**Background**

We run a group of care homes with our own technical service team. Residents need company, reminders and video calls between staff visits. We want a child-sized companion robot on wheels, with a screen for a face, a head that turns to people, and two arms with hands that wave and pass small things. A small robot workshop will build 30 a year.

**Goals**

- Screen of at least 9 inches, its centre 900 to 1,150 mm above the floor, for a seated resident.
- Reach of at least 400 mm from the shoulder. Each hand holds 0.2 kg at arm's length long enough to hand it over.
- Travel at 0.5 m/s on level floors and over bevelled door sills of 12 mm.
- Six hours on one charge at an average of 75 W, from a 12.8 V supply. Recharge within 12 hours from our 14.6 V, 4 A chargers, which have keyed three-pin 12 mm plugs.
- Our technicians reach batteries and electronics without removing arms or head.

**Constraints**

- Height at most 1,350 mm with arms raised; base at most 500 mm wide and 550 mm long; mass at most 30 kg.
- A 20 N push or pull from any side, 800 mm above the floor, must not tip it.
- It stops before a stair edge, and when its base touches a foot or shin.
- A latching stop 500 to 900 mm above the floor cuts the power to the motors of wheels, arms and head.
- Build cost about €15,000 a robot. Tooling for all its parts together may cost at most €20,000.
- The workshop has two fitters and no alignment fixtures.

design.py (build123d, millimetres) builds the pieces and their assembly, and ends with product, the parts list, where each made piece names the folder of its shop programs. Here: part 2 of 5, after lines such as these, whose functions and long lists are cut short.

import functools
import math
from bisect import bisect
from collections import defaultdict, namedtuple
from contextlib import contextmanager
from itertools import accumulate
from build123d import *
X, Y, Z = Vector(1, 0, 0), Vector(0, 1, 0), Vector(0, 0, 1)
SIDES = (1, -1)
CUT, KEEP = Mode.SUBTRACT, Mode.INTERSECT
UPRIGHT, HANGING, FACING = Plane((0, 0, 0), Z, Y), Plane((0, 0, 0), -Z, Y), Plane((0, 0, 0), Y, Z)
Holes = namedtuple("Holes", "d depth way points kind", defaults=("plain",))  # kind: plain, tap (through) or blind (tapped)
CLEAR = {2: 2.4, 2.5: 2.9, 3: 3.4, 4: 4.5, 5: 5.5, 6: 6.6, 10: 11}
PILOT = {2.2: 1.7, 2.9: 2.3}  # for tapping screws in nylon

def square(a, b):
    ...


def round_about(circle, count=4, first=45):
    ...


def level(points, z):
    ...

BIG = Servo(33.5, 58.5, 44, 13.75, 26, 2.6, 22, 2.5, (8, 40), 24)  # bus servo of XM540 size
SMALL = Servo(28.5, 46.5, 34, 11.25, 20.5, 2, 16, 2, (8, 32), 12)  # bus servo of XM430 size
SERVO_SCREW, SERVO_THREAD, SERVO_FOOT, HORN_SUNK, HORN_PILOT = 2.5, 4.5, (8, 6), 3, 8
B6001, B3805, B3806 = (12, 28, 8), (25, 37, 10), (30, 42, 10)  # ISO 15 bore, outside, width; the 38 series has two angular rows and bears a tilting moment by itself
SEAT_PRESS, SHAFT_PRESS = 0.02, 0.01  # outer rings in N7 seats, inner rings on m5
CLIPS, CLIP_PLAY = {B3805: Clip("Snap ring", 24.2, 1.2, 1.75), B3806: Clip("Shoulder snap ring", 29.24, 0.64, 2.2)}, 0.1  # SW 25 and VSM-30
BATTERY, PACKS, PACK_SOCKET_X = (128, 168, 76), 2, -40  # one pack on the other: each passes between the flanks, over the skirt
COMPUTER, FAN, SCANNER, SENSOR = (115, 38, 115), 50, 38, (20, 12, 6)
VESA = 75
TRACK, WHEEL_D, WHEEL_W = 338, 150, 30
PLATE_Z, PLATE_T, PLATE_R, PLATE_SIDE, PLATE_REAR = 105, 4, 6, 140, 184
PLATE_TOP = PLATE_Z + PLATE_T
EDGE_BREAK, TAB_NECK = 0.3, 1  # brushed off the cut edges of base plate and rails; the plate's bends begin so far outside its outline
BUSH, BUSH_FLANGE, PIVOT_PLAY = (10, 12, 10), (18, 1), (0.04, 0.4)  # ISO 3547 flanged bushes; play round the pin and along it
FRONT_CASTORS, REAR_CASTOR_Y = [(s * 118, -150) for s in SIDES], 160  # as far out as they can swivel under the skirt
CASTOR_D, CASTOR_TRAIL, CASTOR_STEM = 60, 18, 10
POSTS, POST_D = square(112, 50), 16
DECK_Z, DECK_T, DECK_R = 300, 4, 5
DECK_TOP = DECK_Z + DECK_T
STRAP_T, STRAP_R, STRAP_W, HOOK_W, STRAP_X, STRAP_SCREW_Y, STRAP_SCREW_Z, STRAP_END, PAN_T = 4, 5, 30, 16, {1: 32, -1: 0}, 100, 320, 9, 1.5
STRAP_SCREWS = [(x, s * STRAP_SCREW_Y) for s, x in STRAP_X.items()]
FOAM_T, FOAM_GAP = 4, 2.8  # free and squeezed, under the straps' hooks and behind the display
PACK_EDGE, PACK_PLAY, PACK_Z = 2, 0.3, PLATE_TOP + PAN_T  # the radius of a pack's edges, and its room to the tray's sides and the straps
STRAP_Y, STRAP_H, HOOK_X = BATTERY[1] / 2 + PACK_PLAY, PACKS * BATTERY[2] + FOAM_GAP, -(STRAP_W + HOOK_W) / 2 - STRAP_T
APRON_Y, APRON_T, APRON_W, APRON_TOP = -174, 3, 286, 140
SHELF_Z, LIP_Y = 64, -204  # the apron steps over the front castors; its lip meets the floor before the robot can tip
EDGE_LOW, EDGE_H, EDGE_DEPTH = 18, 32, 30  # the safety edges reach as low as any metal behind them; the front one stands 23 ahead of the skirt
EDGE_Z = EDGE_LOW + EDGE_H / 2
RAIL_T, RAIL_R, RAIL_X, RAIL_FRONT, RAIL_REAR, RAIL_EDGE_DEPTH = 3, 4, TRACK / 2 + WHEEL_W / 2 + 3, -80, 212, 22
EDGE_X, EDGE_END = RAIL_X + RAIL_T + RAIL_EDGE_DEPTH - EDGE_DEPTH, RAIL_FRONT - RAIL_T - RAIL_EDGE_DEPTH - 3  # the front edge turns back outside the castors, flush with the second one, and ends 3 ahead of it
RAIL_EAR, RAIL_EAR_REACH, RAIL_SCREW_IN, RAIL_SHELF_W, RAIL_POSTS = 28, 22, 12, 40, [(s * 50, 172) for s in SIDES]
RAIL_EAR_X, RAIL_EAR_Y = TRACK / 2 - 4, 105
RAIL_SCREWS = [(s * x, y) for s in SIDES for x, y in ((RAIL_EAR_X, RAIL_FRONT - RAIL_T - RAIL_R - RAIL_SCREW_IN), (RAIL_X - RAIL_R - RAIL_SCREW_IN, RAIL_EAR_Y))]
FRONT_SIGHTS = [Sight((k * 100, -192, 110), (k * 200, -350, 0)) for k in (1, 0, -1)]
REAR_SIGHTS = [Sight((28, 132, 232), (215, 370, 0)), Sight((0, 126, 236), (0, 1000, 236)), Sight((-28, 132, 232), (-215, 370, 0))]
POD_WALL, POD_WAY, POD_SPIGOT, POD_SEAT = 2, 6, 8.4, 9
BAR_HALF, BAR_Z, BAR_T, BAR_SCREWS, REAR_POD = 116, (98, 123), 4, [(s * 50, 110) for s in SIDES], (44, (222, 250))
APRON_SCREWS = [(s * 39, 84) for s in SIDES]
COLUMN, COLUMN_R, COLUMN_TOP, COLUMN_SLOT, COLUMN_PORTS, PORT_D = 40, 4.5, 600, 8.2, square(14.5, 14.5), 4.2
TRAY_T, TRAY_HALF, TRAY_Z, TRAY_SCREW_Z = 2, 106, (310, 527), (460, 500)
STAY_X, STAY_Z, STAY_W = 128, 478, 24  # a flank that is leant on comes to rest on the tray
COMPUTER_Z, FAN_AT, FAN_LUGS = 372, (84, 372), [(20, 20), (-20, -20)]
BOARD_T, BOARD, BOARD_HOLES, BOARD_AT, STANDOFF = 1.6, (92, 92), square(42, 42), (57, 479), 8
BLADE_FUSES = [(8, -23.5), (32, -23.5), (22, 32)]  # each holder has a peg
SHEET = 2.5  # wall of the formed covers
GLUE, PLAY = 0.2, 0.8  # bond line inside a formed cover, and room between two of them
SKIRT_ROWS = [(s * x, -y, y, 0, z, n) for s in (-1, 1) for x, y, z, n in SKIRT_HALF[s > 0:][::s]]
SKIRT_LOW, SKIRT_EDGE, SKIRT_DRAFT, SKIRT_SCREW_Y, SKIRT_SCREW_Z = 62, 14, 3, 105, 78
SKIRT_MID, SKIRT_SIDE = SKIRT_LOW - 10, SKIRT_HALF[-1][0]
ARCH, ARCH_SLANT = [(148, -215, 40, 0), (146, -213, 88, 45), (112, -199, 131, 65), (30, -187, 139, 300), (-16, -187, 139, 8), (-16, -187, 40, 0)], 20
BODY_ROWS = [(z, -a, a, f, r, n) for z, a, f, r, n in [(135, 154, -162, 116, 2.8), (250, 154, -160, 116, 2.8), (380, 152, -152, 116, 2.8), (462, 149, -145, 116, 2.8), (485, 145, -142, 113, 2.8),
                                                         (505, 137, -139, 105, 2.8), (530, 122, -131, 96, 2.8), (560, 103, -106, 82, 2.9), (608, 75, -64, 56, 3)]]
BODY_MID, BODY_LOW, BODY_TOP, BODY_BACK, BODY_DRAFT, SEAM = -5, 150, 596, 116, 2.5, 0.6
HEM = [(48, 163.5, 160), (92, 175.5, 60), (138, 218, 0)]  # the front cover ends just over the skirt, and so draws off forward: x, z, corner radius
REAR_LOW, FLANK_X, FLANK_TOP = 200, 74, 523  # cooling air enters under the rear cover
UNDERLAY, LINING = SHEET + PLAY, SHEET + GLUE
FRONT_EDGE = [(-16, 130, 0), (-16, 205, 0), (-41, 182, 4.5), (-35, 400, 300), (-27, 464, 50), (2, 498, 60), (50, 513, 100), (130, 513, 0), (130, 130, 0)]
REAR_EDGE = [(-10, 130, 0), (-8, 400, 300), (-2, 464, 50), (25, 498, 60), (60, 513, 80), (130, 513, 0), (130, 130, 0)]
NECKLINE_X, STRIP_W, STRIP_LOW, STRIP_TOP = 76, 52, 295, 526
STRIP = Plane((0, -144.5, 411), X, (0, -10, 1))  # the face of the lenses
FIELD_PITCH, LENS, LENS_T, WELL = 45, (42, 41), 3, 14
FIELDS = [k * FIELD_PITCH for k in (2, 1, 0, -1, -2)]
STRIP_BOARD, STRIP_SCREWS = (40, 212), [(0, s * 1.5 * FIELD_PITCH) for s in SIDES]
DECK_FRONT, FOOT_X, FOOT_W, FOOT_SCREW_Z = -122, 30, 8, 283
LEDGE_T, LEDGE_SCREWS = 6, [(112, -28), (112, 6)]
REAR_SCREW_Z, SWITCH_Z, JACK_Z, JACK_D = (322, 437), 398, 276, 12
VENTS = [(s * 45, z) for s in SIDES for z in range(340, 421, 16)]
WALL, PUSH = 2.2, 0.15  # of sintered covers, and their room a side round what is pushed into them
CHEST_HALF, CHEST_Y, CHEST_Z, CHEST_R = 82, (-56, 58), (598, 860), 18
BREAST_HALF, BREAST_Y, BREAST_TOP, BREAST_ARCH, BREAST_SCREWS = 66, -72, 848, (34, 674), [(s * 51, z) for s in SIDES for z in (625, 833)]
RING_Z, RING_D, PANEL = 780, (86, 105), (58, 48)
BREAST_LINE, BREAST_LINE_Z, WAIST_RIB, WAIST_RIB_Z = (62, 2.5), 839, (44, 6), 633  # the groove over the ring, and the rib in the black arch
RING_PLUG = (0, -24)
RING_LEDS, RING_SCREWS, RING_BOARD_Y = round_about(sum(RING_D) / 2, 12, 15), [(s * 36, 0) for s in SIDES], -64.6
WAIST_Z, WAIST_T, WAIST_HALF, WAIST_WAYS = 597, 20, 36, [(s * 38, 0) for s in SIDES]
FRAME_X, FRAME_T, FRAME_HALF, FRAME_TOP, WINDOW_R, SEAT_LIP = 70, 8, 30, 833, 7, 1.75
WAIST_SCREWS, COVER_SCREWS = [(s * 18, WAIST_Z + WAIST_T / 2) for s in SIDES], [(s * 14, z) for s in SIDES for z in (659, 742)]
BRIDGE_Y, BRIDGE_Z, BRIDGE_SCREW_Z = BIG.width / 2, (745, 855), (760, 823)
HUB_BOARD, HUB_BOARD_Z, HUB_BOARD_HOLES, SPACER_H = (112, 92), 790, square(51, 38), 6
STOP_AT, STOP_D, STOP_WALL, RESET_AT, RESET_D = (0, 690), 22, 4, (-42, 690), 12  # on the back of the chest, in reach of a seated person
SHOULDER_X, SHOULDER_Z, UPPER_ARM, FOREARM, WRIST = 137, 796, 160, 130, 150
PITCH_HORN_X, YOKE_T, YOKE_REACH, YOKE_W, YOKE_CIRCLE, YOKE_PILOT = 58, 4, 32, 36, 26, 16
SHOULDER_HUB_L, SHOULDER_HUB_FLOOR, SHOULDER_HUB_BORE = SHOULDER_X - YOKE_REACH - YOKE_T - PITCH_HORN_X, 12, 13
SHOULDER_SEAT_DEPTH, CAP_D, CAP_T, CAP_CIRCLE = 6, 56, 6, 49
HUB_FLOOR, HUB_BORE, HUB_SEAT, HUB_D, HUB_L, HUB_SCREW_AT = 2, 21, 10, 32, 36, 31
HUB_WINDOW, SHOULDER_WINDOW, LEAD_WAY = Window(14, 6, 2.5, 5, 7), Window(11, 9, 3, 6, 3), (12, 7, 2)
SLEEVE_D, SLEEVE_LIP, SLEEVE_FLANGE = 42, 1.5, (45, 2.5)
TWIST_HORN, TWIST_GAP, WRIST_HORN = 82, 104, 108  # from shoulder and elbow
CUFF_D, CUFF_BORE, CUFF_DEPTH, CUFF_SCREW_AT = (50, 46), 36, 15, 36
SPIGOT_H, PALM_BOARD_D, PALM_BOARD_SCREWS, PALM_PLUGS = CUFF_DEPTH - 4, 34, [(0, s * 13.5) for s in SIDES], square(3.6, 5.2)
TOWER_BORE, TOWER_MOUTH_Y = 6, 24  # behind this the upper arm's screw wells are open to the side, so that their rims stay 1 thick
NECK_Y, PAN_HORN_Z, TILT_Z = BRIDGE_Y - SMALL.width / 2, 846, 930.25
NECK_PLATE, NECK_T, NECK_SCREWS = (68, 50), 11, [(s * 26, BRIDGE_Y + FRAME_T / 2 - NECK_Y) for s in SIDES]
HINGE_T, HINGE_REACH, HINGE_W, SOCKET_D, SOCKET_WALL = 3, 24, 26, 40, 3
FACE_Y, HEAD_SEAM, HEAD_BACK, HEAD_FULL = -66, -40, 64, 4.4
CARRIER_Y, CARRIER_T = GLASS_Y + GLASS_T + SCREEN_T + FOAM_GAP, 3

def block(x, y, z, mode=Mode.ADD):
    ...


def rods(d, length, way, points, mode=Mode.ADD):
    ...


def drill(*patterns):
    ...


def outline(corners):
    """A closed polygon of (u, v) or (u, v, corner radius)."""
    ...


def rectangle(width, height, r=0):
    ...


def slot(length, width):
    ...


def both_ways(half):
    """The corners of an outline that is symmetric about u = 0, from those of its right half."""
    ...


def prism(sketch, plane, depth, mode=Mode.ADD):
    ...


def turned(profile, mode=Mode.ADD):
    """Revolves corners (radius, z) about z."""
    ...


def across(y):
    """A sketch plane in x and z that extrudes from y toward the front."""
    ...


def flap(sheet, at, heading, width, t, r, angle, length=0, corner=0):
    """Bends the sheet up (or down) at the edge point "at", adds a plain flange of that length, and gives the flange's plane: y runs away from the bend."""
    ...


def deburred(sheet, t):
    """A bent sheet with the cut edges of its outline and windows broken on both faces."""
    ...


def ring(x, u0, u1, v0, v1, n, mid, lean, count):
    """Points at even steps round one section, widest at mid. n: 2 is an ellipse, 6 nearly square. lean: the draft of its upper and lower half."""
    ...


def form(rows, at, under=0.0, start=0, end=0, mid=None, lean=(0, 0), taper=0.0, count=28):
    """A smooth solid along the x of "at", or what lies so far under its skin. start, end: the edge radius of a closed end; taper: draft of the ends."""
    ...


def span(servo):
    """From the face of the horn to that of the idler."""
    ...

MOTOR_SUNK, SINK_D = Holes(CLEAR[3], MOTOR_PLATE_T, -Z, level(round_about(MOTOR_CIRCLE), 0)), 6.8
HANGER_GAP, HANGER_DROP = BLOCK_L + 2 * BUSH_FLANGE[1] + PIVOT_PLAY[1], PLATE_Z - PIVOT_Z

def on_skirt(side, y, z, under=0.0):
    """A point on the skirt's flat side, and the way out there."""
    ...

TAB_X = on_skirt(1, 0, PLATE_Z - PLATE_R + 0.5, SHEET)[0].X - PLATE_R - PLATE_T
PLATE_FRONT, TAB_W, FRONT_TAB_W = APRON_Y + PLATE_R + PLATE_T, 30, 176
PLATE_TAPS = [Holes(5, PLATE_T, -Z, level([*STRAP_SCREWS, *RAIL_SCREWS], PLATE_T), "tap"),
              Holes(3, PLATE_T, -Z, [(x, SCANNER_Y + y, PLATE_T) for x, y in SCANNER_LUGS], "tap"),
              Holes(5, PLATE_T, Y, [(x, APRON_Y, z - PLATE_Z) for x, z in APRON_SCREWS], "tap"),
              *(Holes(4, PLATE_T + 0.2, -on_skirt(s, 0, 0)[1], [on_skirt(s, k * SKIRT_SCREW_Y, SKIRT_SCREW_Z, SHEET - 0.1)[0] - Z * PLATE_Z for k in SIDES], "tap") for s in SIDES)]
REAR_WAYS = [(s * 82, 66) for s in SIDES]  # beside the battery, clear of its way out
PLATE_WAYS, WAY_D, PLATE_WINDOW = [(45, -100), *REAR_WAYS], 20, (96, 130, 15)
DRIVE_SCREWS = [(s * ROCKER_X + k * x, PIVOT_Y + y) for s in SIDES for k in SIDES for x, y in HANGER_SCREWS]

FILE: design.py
def base_plate_sheet():
    with BuildPart() as part:  # of steel: it is stiff out to the castors, and keeps the weight low
        notch_x, notch_y, edge = TRACK / 2 - WHEEL_W / 2 - 3, WHEEL_D / 2 + 4, TAB_X - TAB_NECK
        prism(outline(both_ways([(150, PLATE_FRONT + TAB_NECK, 10), (edge, -135, 8), (edge, -notch_y, 5), (notch_x, -notch_y, 5), (notch_x, notch_y, 5), (edge, notch_y, 5), (edge, PLATE_SIDE, 8),
                                 (95, PLATE_SIDE, 20), (70, PLATE_REAR, 10)])), Plane.XY, PLATE_T)
        for x, y in square(TAB_X, SKIRT_SCREW_Y):
            block((0, x), (y - TAB_W / 2, y + TAB_W / 2), (0, PLATE_T))
            flap(Plane.XY, (x, y), 0 if x > 0 else 180, TAB_W, PLATE_T, PLATE_R, SKIRT_DRAFT - 90, 31, 5)
        prism(rectangle(*PLATE_WINDOW), Plane.XY, PLATE_T, CUT)  # the packs rest on its rim
        block((-FRONT_TAB_W / 2, FRONT_TAB_W / 2), (PLATE_FRONT, PLATE_FRONT + TAB_NECK), (0, PLATE_T))
        flap(Plane.XY, (0, PLATE_FRONT), -90, FRONT_TAB_W, PLATE_T, PLATE_R, -90, 29, 5)
        for d, points in ((CLEAR[CASTOR_STEM], FRONT_CASTORS), (CLEAR[6], [*POSTS, *RAIL_POSTS]), (CLEAR[5], DRIVE_SCREWS), (WAY_D, PLATE_WAYS)):
            drill(Holes(d, PLATE_T, Z, level(points, 0)))
        drill(*PLATE_TAPS)
    return part.part


def make_base_plate():
    return deburred(base_plate_sheet(), PLATE_T)


def sensor_seat(sight):
    """The plane of a sensor's back; it looks along z, and its length lies level."""
    way = (Vector(sight.spot) - Vector(sight.eye)).normalized()
    return Plane(Vector(sight.eye) - way * SENSOR[2], Z.cross(way), way)


def sensor_ways(sights, y):
    """Where each sensor's lead passes the wall at y."""
    return [(at.X, y, at.Z) for at in (sensor_seat(sight).origin for sight in sights)]


def sensor_hoods(sights):
    for sight in sights:
        prism(rectangle(SENSOR[0] + 2 * POD_WALL, SENSOR[1] + 2 * POD_WALL, 1.5 + POD_WALL), sensor_seat(sight).offset(SENSOR[2] + 0.5), -36)


def sensor_pockets(sights, y, inward):
    """A spigot lines each hole in the wall at y, and sets the sensors' aim."""
    rods(POD_SPIGOT, 5, inward, sensor_ways(sights, y - inward.Y))
    for sight in sights:
        prism(rectangle(SENSOR[0] + 2 * PUSH, SENSOR[1] + 2 * PUSH, 1.5), sensor_seat(sight), 12, CUT)
        drill(Holes(POD_WAY, 30, inward, [sensor_seat(sight).origin - inward * 4]))


def make_sensor_bar():
    face = APRON_Y - APRON_T
    with BuildPart() as part:  # black on the black apron, under the scanner's slot
        sensor_hoods(FRONT_SIGHTS)
        block((-BAR_HALF, BAR_HALF), (face, face - 40), BAR_Z, KEEP)
        prism(Pos(0, sum(BAR_Z) / 2) * rectangle(2 * BAR_HALF, BAR_Z[1] - BAR_Z[0], 3), across(face), BAR_T)
        sensor_pockets(FRONT_SIGHTS, face, Y)
        drill(Holes(CLEAR[3], BAR_T, -Y, [(x, face, z) for x, z in BAR_SCREWS]))
    return part.part


SCAN_SLOT = (170, 10, 131)
APRON_TAPS = Holes(3, APRON_T, Y, [(x, APRON_Y - APRON_T, z) for x, z in BAR_SCREWS], "tap")


def make_apron():
    knee, shelf_length = SHELF_Z + 2 * APRON_T, APRON_Y - LIP_Y - 3 * APRON_T
    with BuildPart() as part:
        sheet = across(APRON_Y)
        with BuildSketch(sheet):
            add(outline(both_ways([(APRON_W / 2, knee), (APRON_W / 2, APRON_TOP, 5)])))
            with Locations((0, SCAN_SLOT[2])):
                SlotOverall(*SCAN_SLOT[:2], mode=CUT)
            with Locations(*APRON_SCREWS):
                Circle(CLEAR[5] / 2, mode=CUT)
        extrude(amount=APRON_T)
        shelf = flap(sheet, (0, knee), -90, APRON_W, APRON_T, APRON_T, 90, shelf_length)
        lip = flap(shelf, (0, shelf_length), 90, APRON_W, APRON_T, APRON_T, -90, SHELF_Z - APRON_T - EDGE_LOW, 8)
        half, middle = EDGE_X - 2 * APRON_T, SHELF_Z - APRON_T - EDGE_Z
        prism(Pos(0, middle) * rectangle(2 * half, EDGE_H), lip, APRON_T)
        for s in SIDES:  # the lip turns back round the corners and carries the safety edge there
            flap(lip, (s * half, middle), 90 - 90 * s, EDGE_H, APRON_T, APRON_T, -90, EDGE_END - LIP_Y - APRON_T, 8)
        drill(Holes(8, APRON_T, -Y, [(0, LIP_Y, EDGE_Z)]), Holes(POD_SEAT, APRON_T, -Y, sensor_ways(FRONT_SIGHTS, APRON_Y)), APRON_TAPS)  # for the leads and the sensor bar
    return part.part


RAIL = Plane((0, RAIL_REAR, 0), X, -Y).offset(-RAIL_T)  # the outside of its rear run; z points inward
RAIL_SHELF = EDGE_LOW + EDGE_H + 2 + RAIL_R + RAIL_T


def rail_sheet():
    top, rise, half = EDGE_LOW + EDGE_H, PLATE_Z - RAIL_T - RAIL_R, RAIL_X - RAIL_R
    length, (post_x, post_y) = RAIL_REAR - RAIL_FRONT - 2 * RAIL_R, RAIL_POSTS[0]

    def ear(run, at, angle):
        """Rises from a run to the base plate; at is its place along the run."""
        up = math.copysign(1, run.x_dir.Z)
        prism(outline([(up * (z - EDGE_Z), at + k * RAIL_EAR / 2) for k, z in ((-1, top), (-1, rise), (1, rise), (1, top))]), run, RAIL_T)
        flap(run, (up * (rise - EDGE_Z), at), 90 - 90 * up, RAIL_EAR, RAIL_T, RAIL_R, angle, RAIL_EAR_REACH, 5)

    with BuildPart() as part:  # the two halves meet in the middle of the rear
        prism(outline([(0.5, EDGE_LOW, 2), (half, EDGE_LOW), (half, top), (0.5, top, 2)]), RAIL, RAIL_T)
        prism(Pos(post_x, top) * rectangle(RAIL_SHELF_W, 4), RAIL, RAIL_T)
        flap(RAIL, (post_x, top + 2), 90, RAIL_SHELF_W, RAIL_T, RAIL_R, 90, RAIL_REAR - RAIL_R - post_y + 12, 6)
        side = flap(RAIL, (half, EDGE_Z), 0, EDGE_H, RAIL_T, RAIL_R, 90, length)
        front = flap(side, (0, length), 90, EDGE_H, RAIL_T, RAIL_R, 90, half - APRON_W / 2, 4)
        ear(side, RAIL_REAR - RAIL_R - RAIL_EAR_Y, 90)
        ear(front, half - RAIL_EAR_X, -90)
        drill(Holes(CLEAR[5], RAIL_T, -Z, level(RAIL_SCREWS[:2], PLATE_Z)), Holes(CLEAR[6], RAIL_T, -Z, [(post_x, post_y, RAIL_SHELF)]))
    return part.part


@functools.cache
def make_left_rail():
    return deburred(rail_sheet(), RAIL_T)


def make_right_rail():
    return mirrored(make_left_rail())


def make_battery_tray():
    with BuildPart() as part:  # its sides hold both packs
        half, deep, lug, end = BATTERY[0] / 2 + PACK_PLAY - PAN_T, BATTERY[1] / 2 - 4, STRAP_W / 2, STRAP_SCREW_Y + STRAP_END
        prism(outline([(x + s * u, s * v, 3) for s, at in STRAP_X.items() for x, u, v in ((0, half, deep), (at, lug, deep), (at, lug, end), (at, -lug, end), (at, -lug, deep), (0, -half, deep))]), Plane.XY, PAN_T)
        for s in SIDES:
            flap(Plane.XY, (s * half, 0), 90 - 90 * s, 70, PAN_T, PAN_T, 90, BATTERY[2] + 14, 6)
        drill(Holes(CLEAR[5], PAN_T, Z, level(STRAP_SCREWS, 0)), Holes(40, PAN_T, Z, level(square(28, 40), 0)))
    return part.part


STRAP_LEG = across(STRAP_Y + STRAP_T)
STRAP_FOOT = Holes(CLEAR[5], STRAP_T, -Z, [(0, STRAP_SCREW_Y, STRAP_T)])


def make_battery_strap():
    heel, crook, head = STRAP_T + STRAP_R, STRAP_H - STRAP_R, STRAP_SCREW_Z + STRAP_END - PACK_Z
    half, outer, inner = STRAP_W / 2, HOOK_X - HOOK_W / 2, HOOK_X + HOOK_W / 2
    with BuildPart() as part:  # the hook beside it holds the packs down
        prism(outline([(half, heel), (half, head, 5), (-half, head, 5), (-half, crook - 6, 1.9), (inner, crook - 6, 1.9), (inner, crook), (outer, crook), (outer, crook - 20, 6), (-half, crook - 40, 10), (-half, heel)]), STRAP_LEG, STRAP_T)
        flap(STRAP_LEG, (HOOK_X, crook), 90, HOOK_W, STRAP_T, STRAP_R, 90, HOOK_W + 2, 3)
        flap(STRAP_LEG, (0, heel), -90, STRAP_W, STRAP_T, STRAP_R, -90, STRAP_SCREW_Y + STRAP_END - STRAP_Y - heel, 3)
        drill(STRAP_FOOT, Holes(CLEAR[5] + 1, STRAP_T, Y, [(0, STRAP_Y, STRAP_SCREW_Z - PACK_Z)]))
    return part.part


def make_strap_pad():
    with BuildPart() as part:  # drawn free: the hook squeezes it by 30%
        block((-HOOK_W / 2, HOOK_W / 2), (-HOOK_W / 2, HOOK_W / 2), (0, FOAM_T))
    return part.part


Post = namedtuple("Post", "d length screw depth")
DECK_POST = Post(POST_D, DECK_Z - PLATE_TOP, 6, 14)
COVER_POST = Post(10, BODY_BACK - SHEET - COLUMN / 2 - TRAY_T, 4, 10)
HEAD_POST = Post(8, HEAD_BACK - SHEET - CARRIER_Y - CARRIER_T, 3, 8)
RAIL_POST = Post(POST_D, PLATE_Z - RAIL_SHELF, 6, 15)
PIVOT_PIN = Post(BUSH[0] - PIVOT_PLAY[0], HANGER_GAP, 5, 10)  # clamped between two hangers
POST_CHAMFER = 0.5


def post_threads(size):
    return [Holes(size.screw, size.depth, way, [(0, 0, z)], "blind") for way, z in ((Z, 0), (-Z, size.length))]


def post(size):
    with BuildPart() as part:
        rods(size.d, size.length, Z, [(0, 0, 0)])
        chamfer(part.edges().filter_by(GeomType.CIRCLE), POST_CHAMFER)
        drill(*post_threads(size))
    return part.part


def make_deck_post():
    return post(DECK_POST)


def make_cover_post():
    return post(COVER_POST)


def make_rail_post():
    return post(RAIL_POST)


def make_pivot_pin():
    return post(PIVOT_PIN)


def make_head_post():
    return post(HEAD_POST)


DECK_REAR = BODY_BACK - SHEET - DECK_R - DECK_T
DECK_WAYS, DECK_WAY_D = [(48, -92), *REAR_WAYS], 26
FOOT_Y = DECK_FRONT - DECK_R - DECK_T
FOOT_SCREWS = [(s * FOOT_X, FOOT_Y + DECK_T, FOOT_SCREW_Z) for s in SIDES]  # driven from behind, between battery and deck
DECK_TAPS = [Holes(4, DECK_T, -Z, [(s * x, y, DECK_T) for s in SIDES for x, y in LEDGE_SCREWS], "tap"),
             Holes(4, DECK_T, -Y, [(0, BODY_BACK - SHEET, REAR_SCREW_Z[0] - DECK_Z)], "tap"), Holes(5, DECK_T, -Y, [(STRAP_X[1], STRAP_Y, STRAP_SCREW_Z - DECK_Z)], "tap")]


def make_deck():
    with BuildPart() as part:
        x, root, tab = STRAP_X[1], STRAP_Y - DECK_R - DECK_T, STRAP_W / 2 - 3
        side = [(60, DECK_FRONT, 20), (118, -85, 20), (138, -40, 20), (138, 35, 20), (118, 68, 20)]
        notch = [(tab + 5, DECK_REAR, 3), (tab + 5, root - 5, 2), (tab, root - 5, 2), (tab, root)]  # the rear strap stands in it, against a tab
        prism(outline([*side, *((x + u, *rest) for u, *rest in both_ways(notch)), (-50, DECK_REAR, 20), *((-u, v, r) for u, v, r in side[::-1])]), Plane.XY, DECK_T)
        flap(Plane.XY, (x, root), 90, 2 * tab, DECK_T, DECK_R, 90, STRAP_SCREW_Z + STRAP_END - DECK_TOP - DECK_R, 4)
        prism(Pos(STRAP_X[-1], -STRAP_Y - STRAP_T / 2) * slot(STRAP_W + STRAP_T + 1, STRAP_T + 0.4), Plane.XY, DECK_T, CUT)  # takes the front strap's head
        flap(Plane.XY, (0, DECK_REAR), 90, 20, DECK_T, DECK_R, 90, 22, 4)
        flap(Plane.XY, (0, DECK_FRONT), -90, 2 * (FOOT_X + FOOT_W), DECK_T, DECK_R, -90, 20, 4)
        for d, points in ((CLEAR[6], POSTS), (CLEAR[5], COLUMN_PORTS), (DECK_WAY_D, DECK_WAYS)):
            drill(Holes(d, DECK_T, Z, level(points, 0)))
        drill(*DECK_TAPS, Holes(CLEAR[3], DECK_T, -Y, [Vector(p) - Z * DECK_Z for p in FOOT_SCREWS]))
    return part.part


COLUMN_L = COLUMN_TOP - DECK_TOP
COLUMN_TAPS = [Holes(5, 16, Z, level(COLUMN_PORTS, 0), "blind"), Holes(5, 16, -Z, level(COLUMN_PORTS, COLUMN_L), "blind")]


def column_section():
    with BuildSketch(mode=Mode.PRIVATE) as sketch:  # 40 x 40 profile with 8 mm slots
        RectangleRounded(COLUMN, COLUMN, COLUMN_R)
        groove = outline(both_ways([(COLUMN_SLOT / 2, 21), (COLUMN_SLOT / 2, 16), (9, 16), (9, 13), (4, 8)]))
        with PolarLocations(0, 4):
            add(groove, mode=CUT)
        Circle(3.4, mode=CUT)
        with Locations(*COLUMN_PORTS):
            Circle(PORT_D / 2, mode=CUT)
    return sketch.sketch


def make_column():
    with BuildPart() as part:
        prism(column_section(), Plane.XY, COLUMN_L)
        drill(*COLUMN_TAPS)
    return part.part


TRAY = Plane((0, COLUMN / 2, 0), -X, Y)  # seen from behind
STANDOFFS = [(s * BOARD_AT[0] + u, BOARD_AT[1] + v) for s in SIDES for u, v in BOARD_HOLES]
FAN_SCREWS = [(FAN_AT[0] + u, FAN_AT[1] + v) for u, v in FAN_LUGS]
TRAY_SEATS = Holes(4.2, TRAY_T, -Z, level(STANDOFFS, TRAY_T))


def make_tray():
    low, high = STAY_Z - STAY_W / 2, STAY_Z + STAY_W / 2
    stay = [(TRAY_HALF, low, 4), (STAY_X, low), (STAY_X, high), (TRAY_HALF, high, 4)]
    with BuildPart() as part:
        prism(outline(both_ways([(TRAY_HALF + 8, TRAY_Z[0], 4), (TRAY_HALF + 8, 432, 4), (TRAY_HALF, 440, 4), *stay, (TRAY_HALF, TRAY_Z[1], 4)])), Plane.XY, TRAY_T)
        for s in SIDES:
            flap(Plane.XY, (s * STAY_X, STAY_Z), 90 - 90 * s, STAY_W, TRAY_T, TRAY_T, 90, 10, 3)
            flap(Plane.XY, (s * (TRAY_HALF + 8), COMPUTER_Z), 90 - 90 * s, 106, TRAY_T, TRAY_T, 90, 10, 3)
        for d, points in ((CLEAR[5], [(0, z) for z in TRAY_SCREW_Z]), (CLEAR[4], [(0, REAR_SCREW_Z[1]), *((u, COMPUTER_Z + v) for u, v in square(VESA / 2, VESA / 2))]),
                          (CLEAR[3], FAN_SCREWS), (FAN - 4, [FAN_AT, (-FAN_AT[0], FAN_AT[1])])):
            drill(Holes(d, TRAY_T, Z, level(points, 0)))
        drill(TRAY_SEATS)
    return part.part


def bare_board(sketch, holes, d, *more):
    with BuildPart() as part:
        prism(sketch, Plane.XY, BOARD_T)
        drill(Holes(d, BOARD_T, Z, level(holes, 0)), *more)
    return part.part


def make_power_board():
    return bare_board(RectangleRounded(*BOARD, 2), BOARD_HOLES, 3.2, Holes(2.4, BOARD_T, Z, level(BLADE_FUSES, 0)))


def make_motor_board():
    return bare_board(RectangleRounded(*BOARD, 2), BOARD_HOLES, 3.2)


def make_hub_board():
    return bare_board(RectangleRounded(*HUB_BOARD, 2), HUB_BOARD_HOLES, 3.2)


def make_strip_board():
    return bare_board(RectangleRounded(*STRIP_BOARD, 2), STRIP_SCREWS, 2.7)


def make_ring_board():
    return bare_board(Circle(RING_D[1] / 2), RING_SCREWS, 2.7)


def make_palm_board():
    return bare_board(Circle(PALM_BOARD_D / 2), PALM_BOARD_SCREWS, 2.7)


# ---------------------------------------------------------------- skirt and body
@functools.cache
def skirt_form(under):
    return form(SKIRT_ROWS, Plane.XY, under, SKIRT_EDGE, SKIRT_EDGE, SKIRT_MID, (SKIRT_DRAFT, -SKIRT_DRAFT), math.tan(math.radians(SKIRT_DRAFT)) / SKIRT_SIDE, 44)


@functools.cache
def body_form(under, toward=0):
    """toward: -1 has draft for the front cover, 1 for the rear one; 0 follows both."""
    return form(BODY_ROWS, UPRIGHT, under, mid=BODY_MID, lean=(BODY_DRAFT * (toward or 1), BODY_DRAFT * (-toward or 1)), count=44)


def skirt_opening():
    points = ring(0, -153.5, 153.5, -164.5, 119, 2.92, BODY_MID, (BODY_DRAFT / 2, BODY_DRAFT / 2), 44)
    return Face(Wire([Edge.make_spline([(p.Y, p.Z) for p in points], periodic=True)]))


def skirt_arch(side):
    """Each half is trimmed from its own side."""
    across_it = X.rotate(Axis.Z, side * ARCH_SLANT)
    return outline([(across_it.dot(Vector(side * x, y)), z, r) for x, y, z, r in ARCH]), Plane((0, 0, 0), across_it, across_it.cross(Z))


SKIRT_HOLES = [Holes(CLEAR[4], 5, -on_skirt(s, 0, 0)[1], [on_skirt(s, k * SKIRT_SCREW_Y, SKIRT_SCREW_Z, -1)[0] for k in SIDES]) for s in SIDES]


def make_skirt():
    with BuildPart() as part:
        add(skirt_form(0))
        add(skirt_form(SHEET), mode=CUT)
        block((-300, 300), (-300, 300), (-50, SKIRT_LOW), CUT)
        prism(skirt_opening(), Plane.XY.offset(SKIRT_LOW + 40), 200, CUT)
        for s in SIDES:
            prism(*skirt_arch(s), 300, CUT)
        drill(*SKIRT_HOLES)
    return part.part


def corner_plane(side, toward):
    """Square to a corner of the body; its x runs toward the flank or away from it, as the sign says."""
    out = Vector(side, toward, 0).normalized()
    return Plane((0, 0, 0), Z.cross(out), out), -side * toward


def flank_window(side, toward):
    plane, sign = corner_plane(side, toward)
    return outline([(sign * u, z, r) for u, z, r in (FRONT_EDGE if toward < 0 else REAR_EDGE)]), plane


def strip_outline(more, top):
    half = STRIP_W / 2 + more
    return outline(both_ways([(half, STRIP_LOW - more, half - 0.5), (half, top)]))


def neckline():
    return outline(both_ways([(STRIP_W / 2, STRIP_LOW, STRIP_W / 2 - 0.5), (STRIP_W / 2, STRIP_TOP, 6), (NECKLINE_X, BODY_TOP + 2, 0), (NECKLINE_X, BODY_TOP + 20, 0)]))


def hem():
    return outline(both_ways([(HEM[-1][0], BODY_LOW - 30), *HEM[::-1]]))


def body_cover(toward, low):
    """The white shell of the front (-1) or the rear (1), cut back over the flanks."""
    with BuildPart() as part:
        add(body_form(0, toward))
        block((-200, 200), (BODY_MID + toward * SEAM / 2, toward * 200), (low, BODY_TOP), KEEP)
        add(body_form(SHEET, toward), mode=CUT)
        for s in SIDES:
            prism(*flank_window(s, toward), 250, CUT)
    return part.part


def make_body_front():
    shell = body_cover(-1, BODY_LOW)
    with BuildPart() as part:
        add(shell)
        for opening in (neckline(), hem()):
            prism(opening, across(0), 200, CUT)
    return part.part


VENT, SWITCH_HOLE = (34, 5), (19.4, 13.1)
REAR_HOLES = [Holes(d, 6, -Y, [(x, BODY_BACK + 1, z) for x, z in points])
              for d, points in ((CLEAR[4], [(0, z) for z in REAR_SCREW_Z]), (JACK_D + 0.2, [(0, JACK_Z)]), (POD_SEAT, [(x, z) for x, _, z in sensor_ways(REAR_SIGHTS, 0)]),
                                (3.2, [(x, SWITCH_Z + z) for x, z in square(9, 5.85)]))]


def rear_openings():
    with BuildSketch(mode=Mode.PRIVATE) as sketch:
        with Locations(*VENTS):
            SlotOverall(*VENT)
        with Locations((0, SWITCH_Z)):
            Rectangle(*SWITCH_HOLE)
    return sketch.sketch


def make_body_rear():
    shell = body_cover(1, REAR_LOW)
    with BuildPart() as part:
        add(shell)
        prism(rear_openings(), across(BODY_BACK + 5), 40, CUT)
        drill(*REAR_HOLES)
    return part.part


def make_sensor_pod():
    half, (low, high) = REAR_POD
    shape = Pos(0, (low + high) / 2) * rectangle(2 * half, high - low, 6)
    with BuildPart() as part:  # glued on the rear cover
        sensor_hoods(REAR_SIGHTS)
        prism(shape, across(BODY_BACK - 5), -40, KEEP)
        prism(shape, across(BODY_BACK - 5), -8)
        add(body_form(-GLUE / 2, 1), mode=CUT)
        sensor_pockets(REAR_SIGHTS, BODY_BACK + GLUE / 2, -Y)
    return part.part


def mirrored(shape):
    with BuildPart() as part:
        add(shape.mirror(Plane.YZ))
    return part.part


@functools.cache
def make_left_flank():
    with BuildPart() as part:
        add(body_form(UNDERLAY))
        block((FLANK_X, 200), (-200, 200), (BODY_LOW, FLANK_TOP), KEEP)
        add(body_form(UNDERLAY + SHEET), mode=CUT)
    return part.part


def make_right_flank():
    return mirrored(make_left_flank())


@functools.cache
def make_left_ledge():
    with BuildPart() as part:  # glued inside the flank, screwed to the deck
        (x, front), (_, rear) = LEDGE_SCREWS
        prism(outline([(x - 7, DECK_TOP), (160, DECK_TOP), (160, DECK_TOP + 45), (x + 29, DECK_TOP + 45), (x + 26, DECK_TOP + LEDGE_T, 3), (x - 7, DECK_TOP + LEDGE_T)]), across(rear + 8), rear - front + 16)
        add(body_form(UNDERLAY + LINING), mode=KEEP)
        drill(Holes(CLEAR[4], LEDGE_T, Z, level(LEDGE_SCREWS, DECK_TOP)))
    return part.part


def make_right_ledge():
    return mirrored(make_left_ledge())


def lens_outline(lowest, more=0.0):
    half, high = LENS[0] / 2 + more, LENS[1] / 2 + more
    return outline(both_ways([(half, -high, half - 0.5 if lowest else 2), (half, high, 2)]))


def lens(lowest):
    with BuildPart() as part:
        prism(lens_outline(lowest), Plane.XY, LENS_T)
    return part.part


def make_strip_lens():
    return lens(False)


def make_end_lens():
    return lens(True)


def make_strip_surround():
    with BuildPart() as flange:  # glued behind the front cover
        prism(strip_outline(14, STRIP_TOP - 8), across(-100), 100)
        add(body_form(LINING + SHEET), mode=CUT)
        toe, heel = DECK_FRONT + 14, FOOT_SCREW_Z - 5
        foot = outline([(FOOT_Y, heel), (FOOT_Y, DECK_TOP), (toe - 3, DECK_TOP), (toe, DECK_TOP + 1.5), (toe, DECK_TOP + 6), (-170, DECK_TOP + 45), (-170, heel)])
        for s in SIDES:  # two feet slide onto the deck and are screwed to its front tab
            prism(foot, Plane.YZ.offset(s * FOOT_X - FOOT_W / 2), FOOT_W)
        drill(Holes(PILOT[2.9], DECK_T + 11, -Y, FOOT_SCREWS))
        add(body_form(LINING), mode=KEEP)
    with BuildPart() as part:
        prism(strip_outline(-0.7, STRIP_TOP - 0.5), across(-100), 100)
        prism(rectangle(100, 300), STRIP.offset(-WELL), 40, KEEP)
        add(body_form(0), mode=KEEP)
        add(flange.part)
        for v in FIELDS:
            seat = Plane(STRIP.from_local_coords((0, v, -LENS_T)), X, STRIP.z_dir)
            prism(lens_outline(v == FIELDS[-1], 0.2), seat, 20, CUT)
            prism(lens_outline(v == FIELDS[-1], -2), seat, -WELL, CUT)
        drill(Holes(PILOT[2.2], 7, STRIP.z_dir, [STRIP.from_local_coords((u, v, -WELL)) for u, v in STRIP_SCREWS]))
    return part.part

def make_bib():
    top, back = WAIST_Z - 0.3, -COLUMN / 2 - 2
    with BuildPart() as part:
        prism(outline(both_ways([(STRIP_W / 2 + 10, STRIP_TOP), (NECKLINE_X + 4, BODY_TOP - 8), (NECKLINE_X + 4, top)])), across(back), 140)
        add(body_form(LINING + SHEET), mode=CUT)
        block((-NECKLINE_X, NECKLINE_X), (back, -100), (top - 3, top))
        # its top slides under the waist spacer and its tongue into the column's slot, so that the cover can only go straight forward
        prism(outline(both_ways([(COLUMN_SLOT / 2 - 0.2, back), (COLUMN_SLOT / 2 - 0.2, back + 6), (COLUMN_SLOT / 2 - 1.5, back + 8)])), Plane.XY.offset(top - 3), 3)
        add(body_form(LINING), mode=KEEP)
    return part.part


# ---------------------------------------------------------------- chest frame
WAIST_HOLES = Holes(CLEAR[5], WAIST_T, -Z, level(COLUMN_PORTS, WAIST_T))
WAIST_TAPS = [Holes(5, 12, X * -s, [(s * FRAME_X, y, z - WAIST_Z) for y, z in WAIST_SCREWS], "blind") for s in SIDES]
WAIST_WAY_D, WAIST_POCKET = 24, (COLUMN + 0.3, COLUMN_TOP - WAIST_Z)


def make_waist_spacer():
    with BuildPart() as part:
        with BuildSketch():
            RectangleRounded(2 * FRAME_X, 2 * WAIST_HALF, 4)
            with Locations(*WAIST_WAYS):
                Circle(WAIST_WAY_D / 2, mode=CUT)
        extrude(amount=WAIST_T)
        with BuildSketch():  # takes the column's end
            RectangleRounded(WAIST_POCKET[0], WAIST_POCKET[0], COLUMN_R)
        extrude(amount=WAIST_POCKET[1], mode=CUT)
        drill(WAIST_HOLES, *WAIST_TAPS)
    return part.part


def on_side_plate(points):
    """From (y, z) on the chest to the side plate's own face, whose origin is the shoulder's axis."""
    return [(SHOULDER_Z - z, y, FRAME_T) for y, z in points]


BRIDGE_SCREWS = [(s * (BRIDGE_Y + FRAME_T / 2), z) for s in SIDES for z in BRIDGE_SCREW_Z]  # two serve on each side of the chest
CAP_SCREWS = round_about(CAP_CIRCLE)
SIDE_HOLES = [Holes(CLEAR[5], FRAME_T, -Z, on_side_plate(WAIST_SCREWS)), Holes(CLEAR[4], FRAME_T, -Z, on_side_plate(BRIDGE_SCREWS)), Holes(4, FRAME_T, -Z, on_side_plate(COVER_SCREWS), "tap"),
              Holes(3, FRAME_T, -Z, level(CAP_SCREWS, FRAME_T), "tap")]
SIDE_SUNK = [Holes(10, 5, -Z, on_side_plate(WAIST_SCREWS)), Holes(8, 4, -Z, on_side_plate(BRIDGE_SCREWS))]
SIDE_WINDOWS = [(SHOULDER_Z - 701, 58, 36), (SHOULDER_Z - 634, 26, 36)]
SIDE_LENGTH = (SHOULDER_Z - FRAME_TOP, SHOULDER_Z - CHEST_Z[0])


def bearing_seat(size, top, depth):
    """A seat that is open at the top of a plate, with a lead-in, and a lip for the outer ring."""
    r, lip = (size[1] - SEAT_PRESS) / 2, size[1] / 2 - SEAT_LIP
    turned([(0, top), (r + 0.4, top), (r, top - 0.4), (r, top - depth), (lip, top - depth), (lip, 0), (0, 0)], CUT)


def make_side_plate():
    with BuildPart() as part:
        with BuildSketch():
            with Locations((sum(SIDE_LENGTH) / 2, 0)):
                RectangleRounded(SIDE_LENGTH[1] - SIDE_LENGTH[0], 2 * FRAME_HALF, 4)
            for at, length, width in SIDE_WINDOWS:
                with Locations((at, 0)):
                    RectangleRounded(length, width, WINDOW_R, mode=CUT)
        extrude(amount=FRAME_T)
        bearing_seat(B3806, FRAME_T, SHOULDER_SEAT_DEPTH)
        drill(*SIDE_HOLES, *SIDE_SUNK)
    return part.part


CAP_RECESS = B3806[2] - SHOULDER_SEAT_DEPTH
CAP_RIM = [(CAP_D / 2 - 1, CAP_T), (CAP_D / 2, CAP_T - 1), (CAP_D / 2, 0)]
CAP_BORE = [(B3806[1] / 2 + 0.45, 0), (B3806[1] / 2 + 0.05, 0.4), (B3806[1] / 2 + 0.05, CAP_RECESS), (B3806[1] / 2 - SEAT_LIP, CAP_RECESS), (B3806[1] / 2 - SEAT_LIP, CAP_T)]
CAP_HOLES = Holes(CLEAR[3], CAP_T, -Z, level(CAP_SCREWS, CAP_T))


def make_shoulder_cap():
    with BuildPart() as part:  # keeps the outer ring in the side plate
        turned([*CAP_RIM, *CAP_BORE])
        drill(CAP_HOLES)
    return part.part


BRIDGE = Plane((0, BRIDGE_Y, SHOULDER_Z), -X, Y)  # seen from behind
PITCH_MIDDLE, PAN_MIDDLE = PITCH_HORN_X - span(BIG) / 2, PAN_HORN_Z - span(SMALL) / 2 - SHOULDER_Z
BRIDGE_SPAN = tuple(z - SHOULDER_Z for z in BRIDGE_Z)
BRIDGE_SERVOS = Holes(CLEAR[SERVO_SCREW], FRAME_T, -Z, [*((s * PITCH_MIDDLE + k * BIG.across / 2, -a, FRAME_T) for s in SIDES for k in SIDES for a in BIG.along),
                                                          *((-a, PAN_MIDDLE + k * SMALL.across / 2, FRAME_T) for a in SMALL.along for k in SIDES)])
BRIDGE_BOARD = Holes(3, FRAME_T, -Z, [(u, HUB_BOARD_Z - SHOULDER_Z + v, FRAME_T) for u, v in HUB_BOARD_HOLES], "tap")
BRIDGE_TAPS = [*(Holes(4, 9, X * -s, [(s * FRAME_X, z - SHOULDER_Z, FRAME_T / 2) for z in BRIDGE_SCREW_Z], "blind") for s in SIDES),
               Holes(4, 9, -Y, [(x, BRIDGE_SPAN[1], FRAME_T / 2) for x, _ in NECK_SCREWS], "blind")]
BRIDGE_WINDOWS = [*((s * PITCH_MIDDLE, -sum(BIG.along) / 2, 30, 20) for s in SIDES), (0, -16, 28, 48), (18, PAN_MIDDLE, 36, 24)]


def bridge_outline():
    shoulder = FRAME_TOP - SHOULDER_Z + 6
    return outline(both_ways([(FRAME_X, BRIDGE_SPAN[0], 3), (FRAME_X, shoulder, 3), (NECK_PLATE[0] / 2, BRIDGE_SPAN[1], 3)]))


def make_servo_bridge():
    with BuildPart() as part:
        with BuildSketch():
            add(bridge_outline())
            for u, v, width, height in BRIDGE_WINDOWS:
                with Locations((u, v)):
                    RectangleRounded(width, height, WINDOW_R, mode=CUT)
        extrude(amount=FRAME_T)
        drill(BRIDGE_SERVOS, BRIDGE_BOARD, *BRIDGE_TAPS)
    return part.part


NECK_HOLES, NECK_SUNK = Holes(CLEAR[4], NECK_T, -Z, level(NECK_SCREWS, NECK_T)), Holes(8, NECK_T - 4, -Z, level(NECK_SCREWS, NECK_T))
NECK_KEEPERS = Holes(4, NECK_T, -Z, [(s * (B3805[1] / 2 + 3.2), 0, NECK_T) for s in SIDES], "tap")


def neck_plate_outline(more=0.0):
    half, deep = NECK_PLATE[0] / 2 + more, NECK_PLATE[1] / 2 + more
    return outline(both_ways([(half, 2 - deep, 20 + more), (half, deep, 4 + more)]))


def make_neck_plate():
    with BuildPart() as part:
        prism(neck_plate_outline(), Plane.XY, NECK_T)
        bearing_seat(B3805, NECK_T, B3805[2])
        drill(NECK_HOLES, NECK_SUNK, NECK_KEEPERS)
    return part.part


# ---------------------------------------------------------------- chest covers
def chest_body(under):
    with BuildPart(mode=Mode.PRIVATE) as part:
        block((under - CHEST_HALF, CHEST_HALF - under), (CHEST_Y[0] + under, CHEST_Y[1] - under), (CHEST_Z[0] - under, CHEST_Z[1] - under))
        fillet([e for e in part.edges() if e.center().Z > CHEST_Z[0] + 1], CHEST_R - under)
    return part.part


def chest_half(toward):
    screws = [(y, z) for y, z in COVER_SCREWS if y * toward > 0]
    with BuildPart(mode=Mode.PRIVATE) as part:
        add(chest_body(0))
        add(chest_body(WALL), mode=CUT)
        block((-100, 100), (toward * SEAM / 2, toward * 100), (500, 900), KEEP)
        for s in SIDES:
            rods(14, CHEST_HALF - FRAME_X - FRAME_T, X * -s, [(s * CHEST_HALF, y, z) for y, z in screws])
            drill(Holes(CLEAR[4], 5, X * -s, [(s * CHEST_HALF, y, z) for y, z in screws]), Holes(CAP_D + 2, 5, X * -s, [(s * CHEST_HALF, 0, SHOULDER_Z)]))
        prism(neck_plate_outline(1), Plane((0, NECK_Y, CHEST_Z[1] - 5)), 6, CUT)
    return part.part


def make_chest_front():
    with BuildPart() as part:
        add(chest_half(-1))
        prism(Pos(0, WAIST_RIB_Z) * slot(*WAIST_RIB), across(CHEST_Y[0]), 2)
        fillet(part.faces().sort_by(Axis.Y)[0].edges(), 1.8)
        drill(Holes(CLEAR[3], WALL, Y, [(x, CHEST_Y[0], z) for x, z in BREAST_SCREWS]), Holes(30, WALL, Y, [(RING_PLUG[0], CHEST_Y[0], RING_Z + RING_PLUG[1])]))
    return part.part


def make_chest_rear():
    with BuildPart() as part:
        add(chest_half(1))
        prism(rectangle(16, 24, 5), Plane((0, NECK_Y + NECK_PLATE[1] / 2, CHEST_Z[1] - 6)), 7, CUT)  # the head's harness
        with BuildSketch(across(CHEST_Y[1])), GridLocations(0, 12, 1, 6):
            with Locations((0, HUB_BOARD_Z + 10)):
                SlotOverall(80, 4)
        extrude(amount=WALL, mode=CUT)
        rods(2 * STOP_D + 16, STOP_WALL, -Y, [(STOP_AT[0], CHEST_Y[1], STOP_AT[1])])  # a thicker wall takes the blow on the stop button
        drill(*(Holes(d + 0.3, STOP_WALL, -Y, [(x, CHEST_Y[1], z)]) for d, (x, z) in ((STOP_D, STOP_AT), (RESET_D, RESET_AT))))
    return part.part


def breast_outline(less):
    return outline(both_ways([(BREAST_ARCH[0] + less, BREAST_ARCH[1] + less, 12 + less), (BREAST_ARCH[0] + less, CHEST_Z[0] + less, 7 - less),
                              (BREAST_HALF - less, CHEST_Z[0] + less, 7 - less), (BREAST_HALF - less, BREAST_TOP - less, 14 - less)]))


def panel_outline(more=0.0):
    return rectangle(PANEL[0] + 2 * more, PANEL[1] + 2 * more, 10 + more)


def make_breastplate():
    depth, face = CHEST_Y[0] - BREAST_Y, Plane((0, BREAST_Y, RING_Z), X, -Y)
    with BuildPart() as room:
        prism(breast_outline(WALL), across(CHEST_Y[0]), depth - WALL)
        fillet(room.faces().sort_by(Axis.Y)[0].edges(), 6 - WALL)
    with BuildPart() as part:
        prism(breast_outline(0), across(CHEST_Y[0]), depth)
        fillet(part.faces().sort_by(Axis.Y)[0].edges(), 6)
        add(room.part, mode=CUT)
        rods(RING_D[1] + 6, LENS_T + 2, Y, [face.origin])
        rods(8, depth - 1, -Y, [(x, CHEST_Y[0], z) for x, z in BREAST_SCREWS])
        rods(6, RING_BOARD_Y - BREAST_Y - 1, -Y, [(x, RING_BOARD_Y, RING_Z + z) for x, z in RING_SCREWS])
        with BuildSketch(face):
            Circle(RING_D[1] / 2 + 0.2)
            Circle(RING_D[0] / 2 - 0.2, mode=CUT)
            add(panel_outline(0.2))
        extrude(amount=-LENS_T, mode=CUT)
        prism(Pos(0, BREAST_LINE_Z) * slot(*BREAST_LINE), across(BREAST_Y), -0.8, CUT)
        drill(Holes(7, 6, Y, [(x, BREAST_Y, RING_Z + z) for x, z in RING_LEDS]), Holes(PILOT[2.9], 10, -Y, [(x, CHEST_Y[0], z) for x, z in BREAST_SCREWS]),
              Holes(PILOT[2.2], 5.8, -Y, [(x, RING_BOARD_Y, RING_Z + z) for x, z in RING_SCREWS]))
    return part.part


def make_ring_diffuser():
    with BuildPart() as part:
        with BuildSketch():
            Circle(RING_D[1] / 2)
            Circle(RING_D[0] / 2, mode=CUT)
        extrude(amount=LENS_T)
    return part.part


def make_call_panel():
    with BuildPart() as part:
        prism(panel_outline(), Plane.XY, LENS_T)
    return part.part


# ---------------------------------------------------------------- hubs and yokes; a hub's z runs out from the servo's horn
def hub_nose(size, seat, shoulder):
    """From the pilot that enters the horn to the shoulder behind the bearing."""
    pilot, r = HORN_PILOT / 2 - 0.02, size[0] / 2
    lead, tight = r - 0.03, r + SHAFT_PRESS / 2
    return [(pilot - 0.3, -1.2), (pilot, -0.9), (pilot, 0), (lead - 0.5, 0), (lead, 0.5), (lead, seat - 1), (tight, seat - 0.3), (tight, seat + size[2]), (shoulder / 2, seat + size[2])]


def clip_groove(size, seat):
    """The snap ring in it takes a pull on the link past the servo, into the bearing."""
    clip = CLIPS[size]
    turned([(clip.groove / 2, seat), (clip.groove / 2, seat - clip.t - CLIP_PLAY), (size[0] / 2 + 1, seat - clip.t - CLIP_PLAY), (size[0] / 2 + 1, seat)], CUT)


def lead_window(window):
    prism(rectangle(window.width, window.height, window.r), Plane((window.inner, 0, window.at), Y, X), 15, CUT)


SHOULDER_SEAT = FRAME_X + FRAME_T - SHOULDER_SEAT_DEPTH - PITCH_HORN_X
SHOULDER_HUB_SHAPE = [*hub_nose(B3806, SHOULDER_SEAT, 33), (16.5, 27), (YOKE_W / 2, 28.5), (YOKE_W / 2, SHOULDER_HUB_L - 0.5), (YOKE_W / 2 - 0.5, SHOULDER_HUB_L),
                      (YOKE_PILOT / 2, SHOULDER_HUB_L), (YOKE_PILOT / 2, SHOULDER_HUB_L + 1.6), (YOKE_PILOT / 2 - 0.4, SHOULDER_HUB_L + 2)]
SHOULDER_HUB_WAY = Holes(SHOULDER_HUB_BORE, SHOULDER_HUB_L + 0.5, -Z, [(0, 0, SHOULDER_HUB_L + 2)])
SHOULDER_HUB_SUNK = Holes(5, SHOULDER_HUB_L - SHOULDER_HUB_FLOOR, -Z, level(round_about(BIG.circle), SHOULDER_HUB_L))
SHOULDER_HUB_HORN = Holes(CLEAR[BIG.screw], SHOULDER_HUB_FLOOR, Z, level(round_about(BIG.circle), 0))
SHOULDER_HUB_TAPS = Holes(3, 8, -Z, level(round_about(YOKE_CIRCLE, first=0), SHOULDER_HUB_L), "blind")


def make_shoulder_hub():
    with BuildPart() as part:
        turned([(0, -1.2), *SHOULDER_HUB_SHAPE, (0, SHOULDER_HUB_L + 2)])
        clip_groove(B3806, SHOULDER_SEAT)
        drill(SHOULDER_HUB_WAY, SHOULDER_HUB_SUNK, SHOULDER_HUB_HORN, SHOULDER_HUB_TAPS)
        lead_window(SHOULDER_WINDOW)
    return part.part


HUB_HORN = Holes(CLEAR[SMALL.screw], HUB_FLOOR, Z, level(round_about(SMALL.circle), 0))
TWIST_HUB_SHAPE = [*hub_nose(B3805, HUB_SEAT, 28), (14, 22), (HUB_D / 2 - 0.5, 22), (HUB_D / 2, 22.5), (HUB_D / 2, HUB_L - 0.5), (HUB_D / 2 - 0.5, HUB_L)]
TWIST_HUB_BORE = [(HUB_BORE / 2 + 0.5, HUB_L), (HUB_BORE / 2, HUB_L - 0.5), (HUB_BORE / 2, HUB_FLOOR)]
TWIST_HUB_TAPS = [Holes(3, 6, Y * -s, [(0, s * HUB_D / 2, HUB_SCREW_AT)], "tap") for s in SIDES]


def make_twist_hub():
    with BuildPart() as part:
        turned([(0, -1.2), *TWIST_HUB_SHAPE, *TWIST_HUB_BORE, (0, HUB_FLOOR)])
        clip_groove(B3805, HUB_SEAT)
        lead_window(HUB_WINDOW)
        drill(HUB_HORN, *TWIST_HUB_TAPS)
    return part.part


WRIST_L, CUFF_AT = WRIST - WRIST_HORN, FOREARM - WRIST_HORN + 1
WRIST_HUB_SHAPE = [*hub_nose(B3805, HUB_SEAT, 28), (14, CUFF_AT), (CUFF_D[0] / 2 - 0.5, CUFF_AT), (CUFF_D[0] / 2, CUFF_AT + 0.5), (CUFF_D[0] / 2, CUFF_AT + 5), (CUFF_D[1] / 2, CUFF_AT + 7),
                   (CUFF_D[1] / 2, WRIST_L - 1), (CUFF_D[1] / 2 - 1, WRIST_L)]
WRIST_HUB_BORE = [(CUFF_BORE / 2 + 0.5, WRIST_L), (CUFF_BORE / 2, WRIST_L - 0.5), (CUFF_BORE / 2, WRIST_L - CUFF_DEPTH), (HUB_BORE / 2, WRIST_L - CUFF_DEPTH), (HUB_BORE / 2, HUB_FLOOR)]
WRIST_HUB_HOLES = [Holes(3.2, 6, X * -s, [(s * CUFF_D[1] / 2, 0, CUFF_SCREW_AT)]) for s in SIDES]


def make_wrist_hub():
    with BuildPart() as part:
        turned([(0, -1.2), *WRIST_HUB_SHAPE, *WRIST_HUB_BORE, (0, HUB_FLOOR)])
        clip_groove(B3805, HUB_SEAT)
        lead_window(HUB_WINDOW)
        drill(HUB_HORN, *WRIST_HUB_HOLES)
    return part.part


SLEEVE_L = B3805[2] + SLEEVE_LIP
SLEEVE_SHAPE = [(SLEEVE_D / 2 - 0.5, SLEEVE_L), (SLEEVE_D / 2, SLEEVE_L - 0.5), (SLEEVE_D / 2, SLEEVE_FLANGE[1]), (SLEEVE_FLANGE[0] / 2, SLEEVE_FLANGE[1]), (SLEEVE_FLANGE[0] / 2, 0)]
SLEEVE_SEAT = (B3805[1] - SEAT_PRESS) / 2
SLEEVE_BORE = [(SLEEVE_SEAT + 0.4, 0), (SLEEVE_SEAT, 0.4), (SLEEVE_SEAT, B3805[2]), (B3805[1] / 2 - SEAT_LIP, B3805[2]), (B3805[1] / 2 - SEAT_LIP, SLEEVE_L)]


def make_bearing_sleeve():
    with BuildPart() as part:  # the true seat of a twist bearing inside the sintered shell
        turned([*SLEEVE_SHAPE, *SLEEVE_BORE])
    return part.part


def yoke(servo, t, reach, width, *base_holes):
    """A U that holds horn and idler: the servo's axis is y, the base lies at z = reach."""
    half, eye = span(servo) / 2, servo.horn / 2 + 1.5
    with BuildPart() as part:
        base = Plane.XY.offset(reach)
        prism(rectangle(width, 2 * (half - t)), base, t)
        for s in SIDES:
            leg = flap(base, (0, s * (half - t)), 90 * s, width, t, t, -90)
            prism(outline(both_ways([(width / 2, 0), (width / 2, 2 * t), (eye, reach - t + eye, eye - 1)])), leg, t)
        drill(Holes(CLEAR[servo.screw], 2 * (half + t), Y, [(x, -half - t, z) for x, z in round_about(servo.circle)]), *base_holes)
    return part.part


YOKE_SCREWS = Holes(CLEAR[3], YOKE_T, Z, level(round_about(YOKE_CIRCLE, first=0), YOKE_REACH))


def make_shoulder_yoke():
    with BuildPart() as part:
        add(yoke(BIG, YOKE_T, YOKE_REACH, YOKE_W, Holes(YOKE_PILOT + 0.2, YOKE_T, Z, [(0, 0, YOKE_REACH)])))
        with Locations(*(Plane(p, z_dir=-Z) for p in YOKE_SCREWS.points)):  # the heads lie flush, clear of the guard
            CounterSinkHole(YOKE_SCREWS.d / 2, SINK_D / 2, YOKE_T + 1, 90)
    return part.part


def make_neck_yoke():
    return yoke(SMALL, HINGE_T, HINGE_REACH, HINGE_W, Holes(CLEAR[SERVO_SCREW], HINGE_T, Z, level(square(*SERVO_FOOT[::-1]), HINGE_REACH)))


# ---------------------------------------------------------------- arm shells
def bearing_wall(horn):
    """The wall at a link's end that holds the bearing sleeve."""
    top = -horn - HUB_SEAT
    rods(SLEEVE_FLANGE[0] + 5, SLEEVE_L + 3, -Z, [(0, 0, top + 1.6)])
    block((-40, 40), (-45, 45), (top - 1, top - 3))


def sleeve_clamp(horn):
    """A seat with a groove for the sleeve's flange. The seam stands open beside it, so that two screws draw the halves onto the sleeve."""
    top, lip, groove = -horn - HUB_SEAT, B3805[1] / 2 - SEAT_LIP, SLEEVE_FLANGE[0] / 2 + PUSH
    floor = top - SLEEVE_FLANGE[1] - PUSH
    turned([(0, top + 3), (lip, top + 3), (lip, top + PUSH), (groove, top + PUSH), (groove, floor), (SLEEVE_D / 2, floor), (SLEEVE_D / 2, top - 15), (0, top - 15)], CUT)
    block((-40, 40), (-PUSH, PUSH), (top + 12, top - 15), CUT)


def servo_rib(z, servo, y, ways):
    """A rib across the link with a window that fits the servo, and a way for the lead at each side."""
    with BuildSketch(mode=Mode.PRIVATE) as sketch:
        Rectangle(80, 100)
        with Locations((0, sum(y) / 2)):
            Rectangle(servo.width + 2 * PUSH, abs(y[1] - y[0]) + 2 * PUSH, mode=CUT)
        with Locations((0, ways)):
            RectangleRounded(servo.width + 16, 10, 3, mode=CUT)
    prism(sketch.sketch, Plane.XY.offset(z - 1), 2)


def screw_towers(points, head_side):
    """Bosses across the seam at y = 0."""
    rods(9, 50, Y * head_side, [(x, 0, z) for x, z in points])
    rods(7, 50, Y * -head_side, [(x, 0, z) for x, z in points])


def tower_holes(points, head_side):
    drill(Holes(TOWER_BORE, 50, Y * head_side, [(x, 4 * head_side, z) for x, z in points]), Holes(3.2, 5, Y * head_side, [(x, 0, z) for x, z in points]), Holes(PILOT[2.9], 11, Y * -head_side, [(x, 0, z) for x, z in points]))


ROLL_SCREWS = [(BIG.width / 2, k * BIG.across / 2, -a) for k in SIDES for a in BIG.along]
SCREW_FLOOR = 3
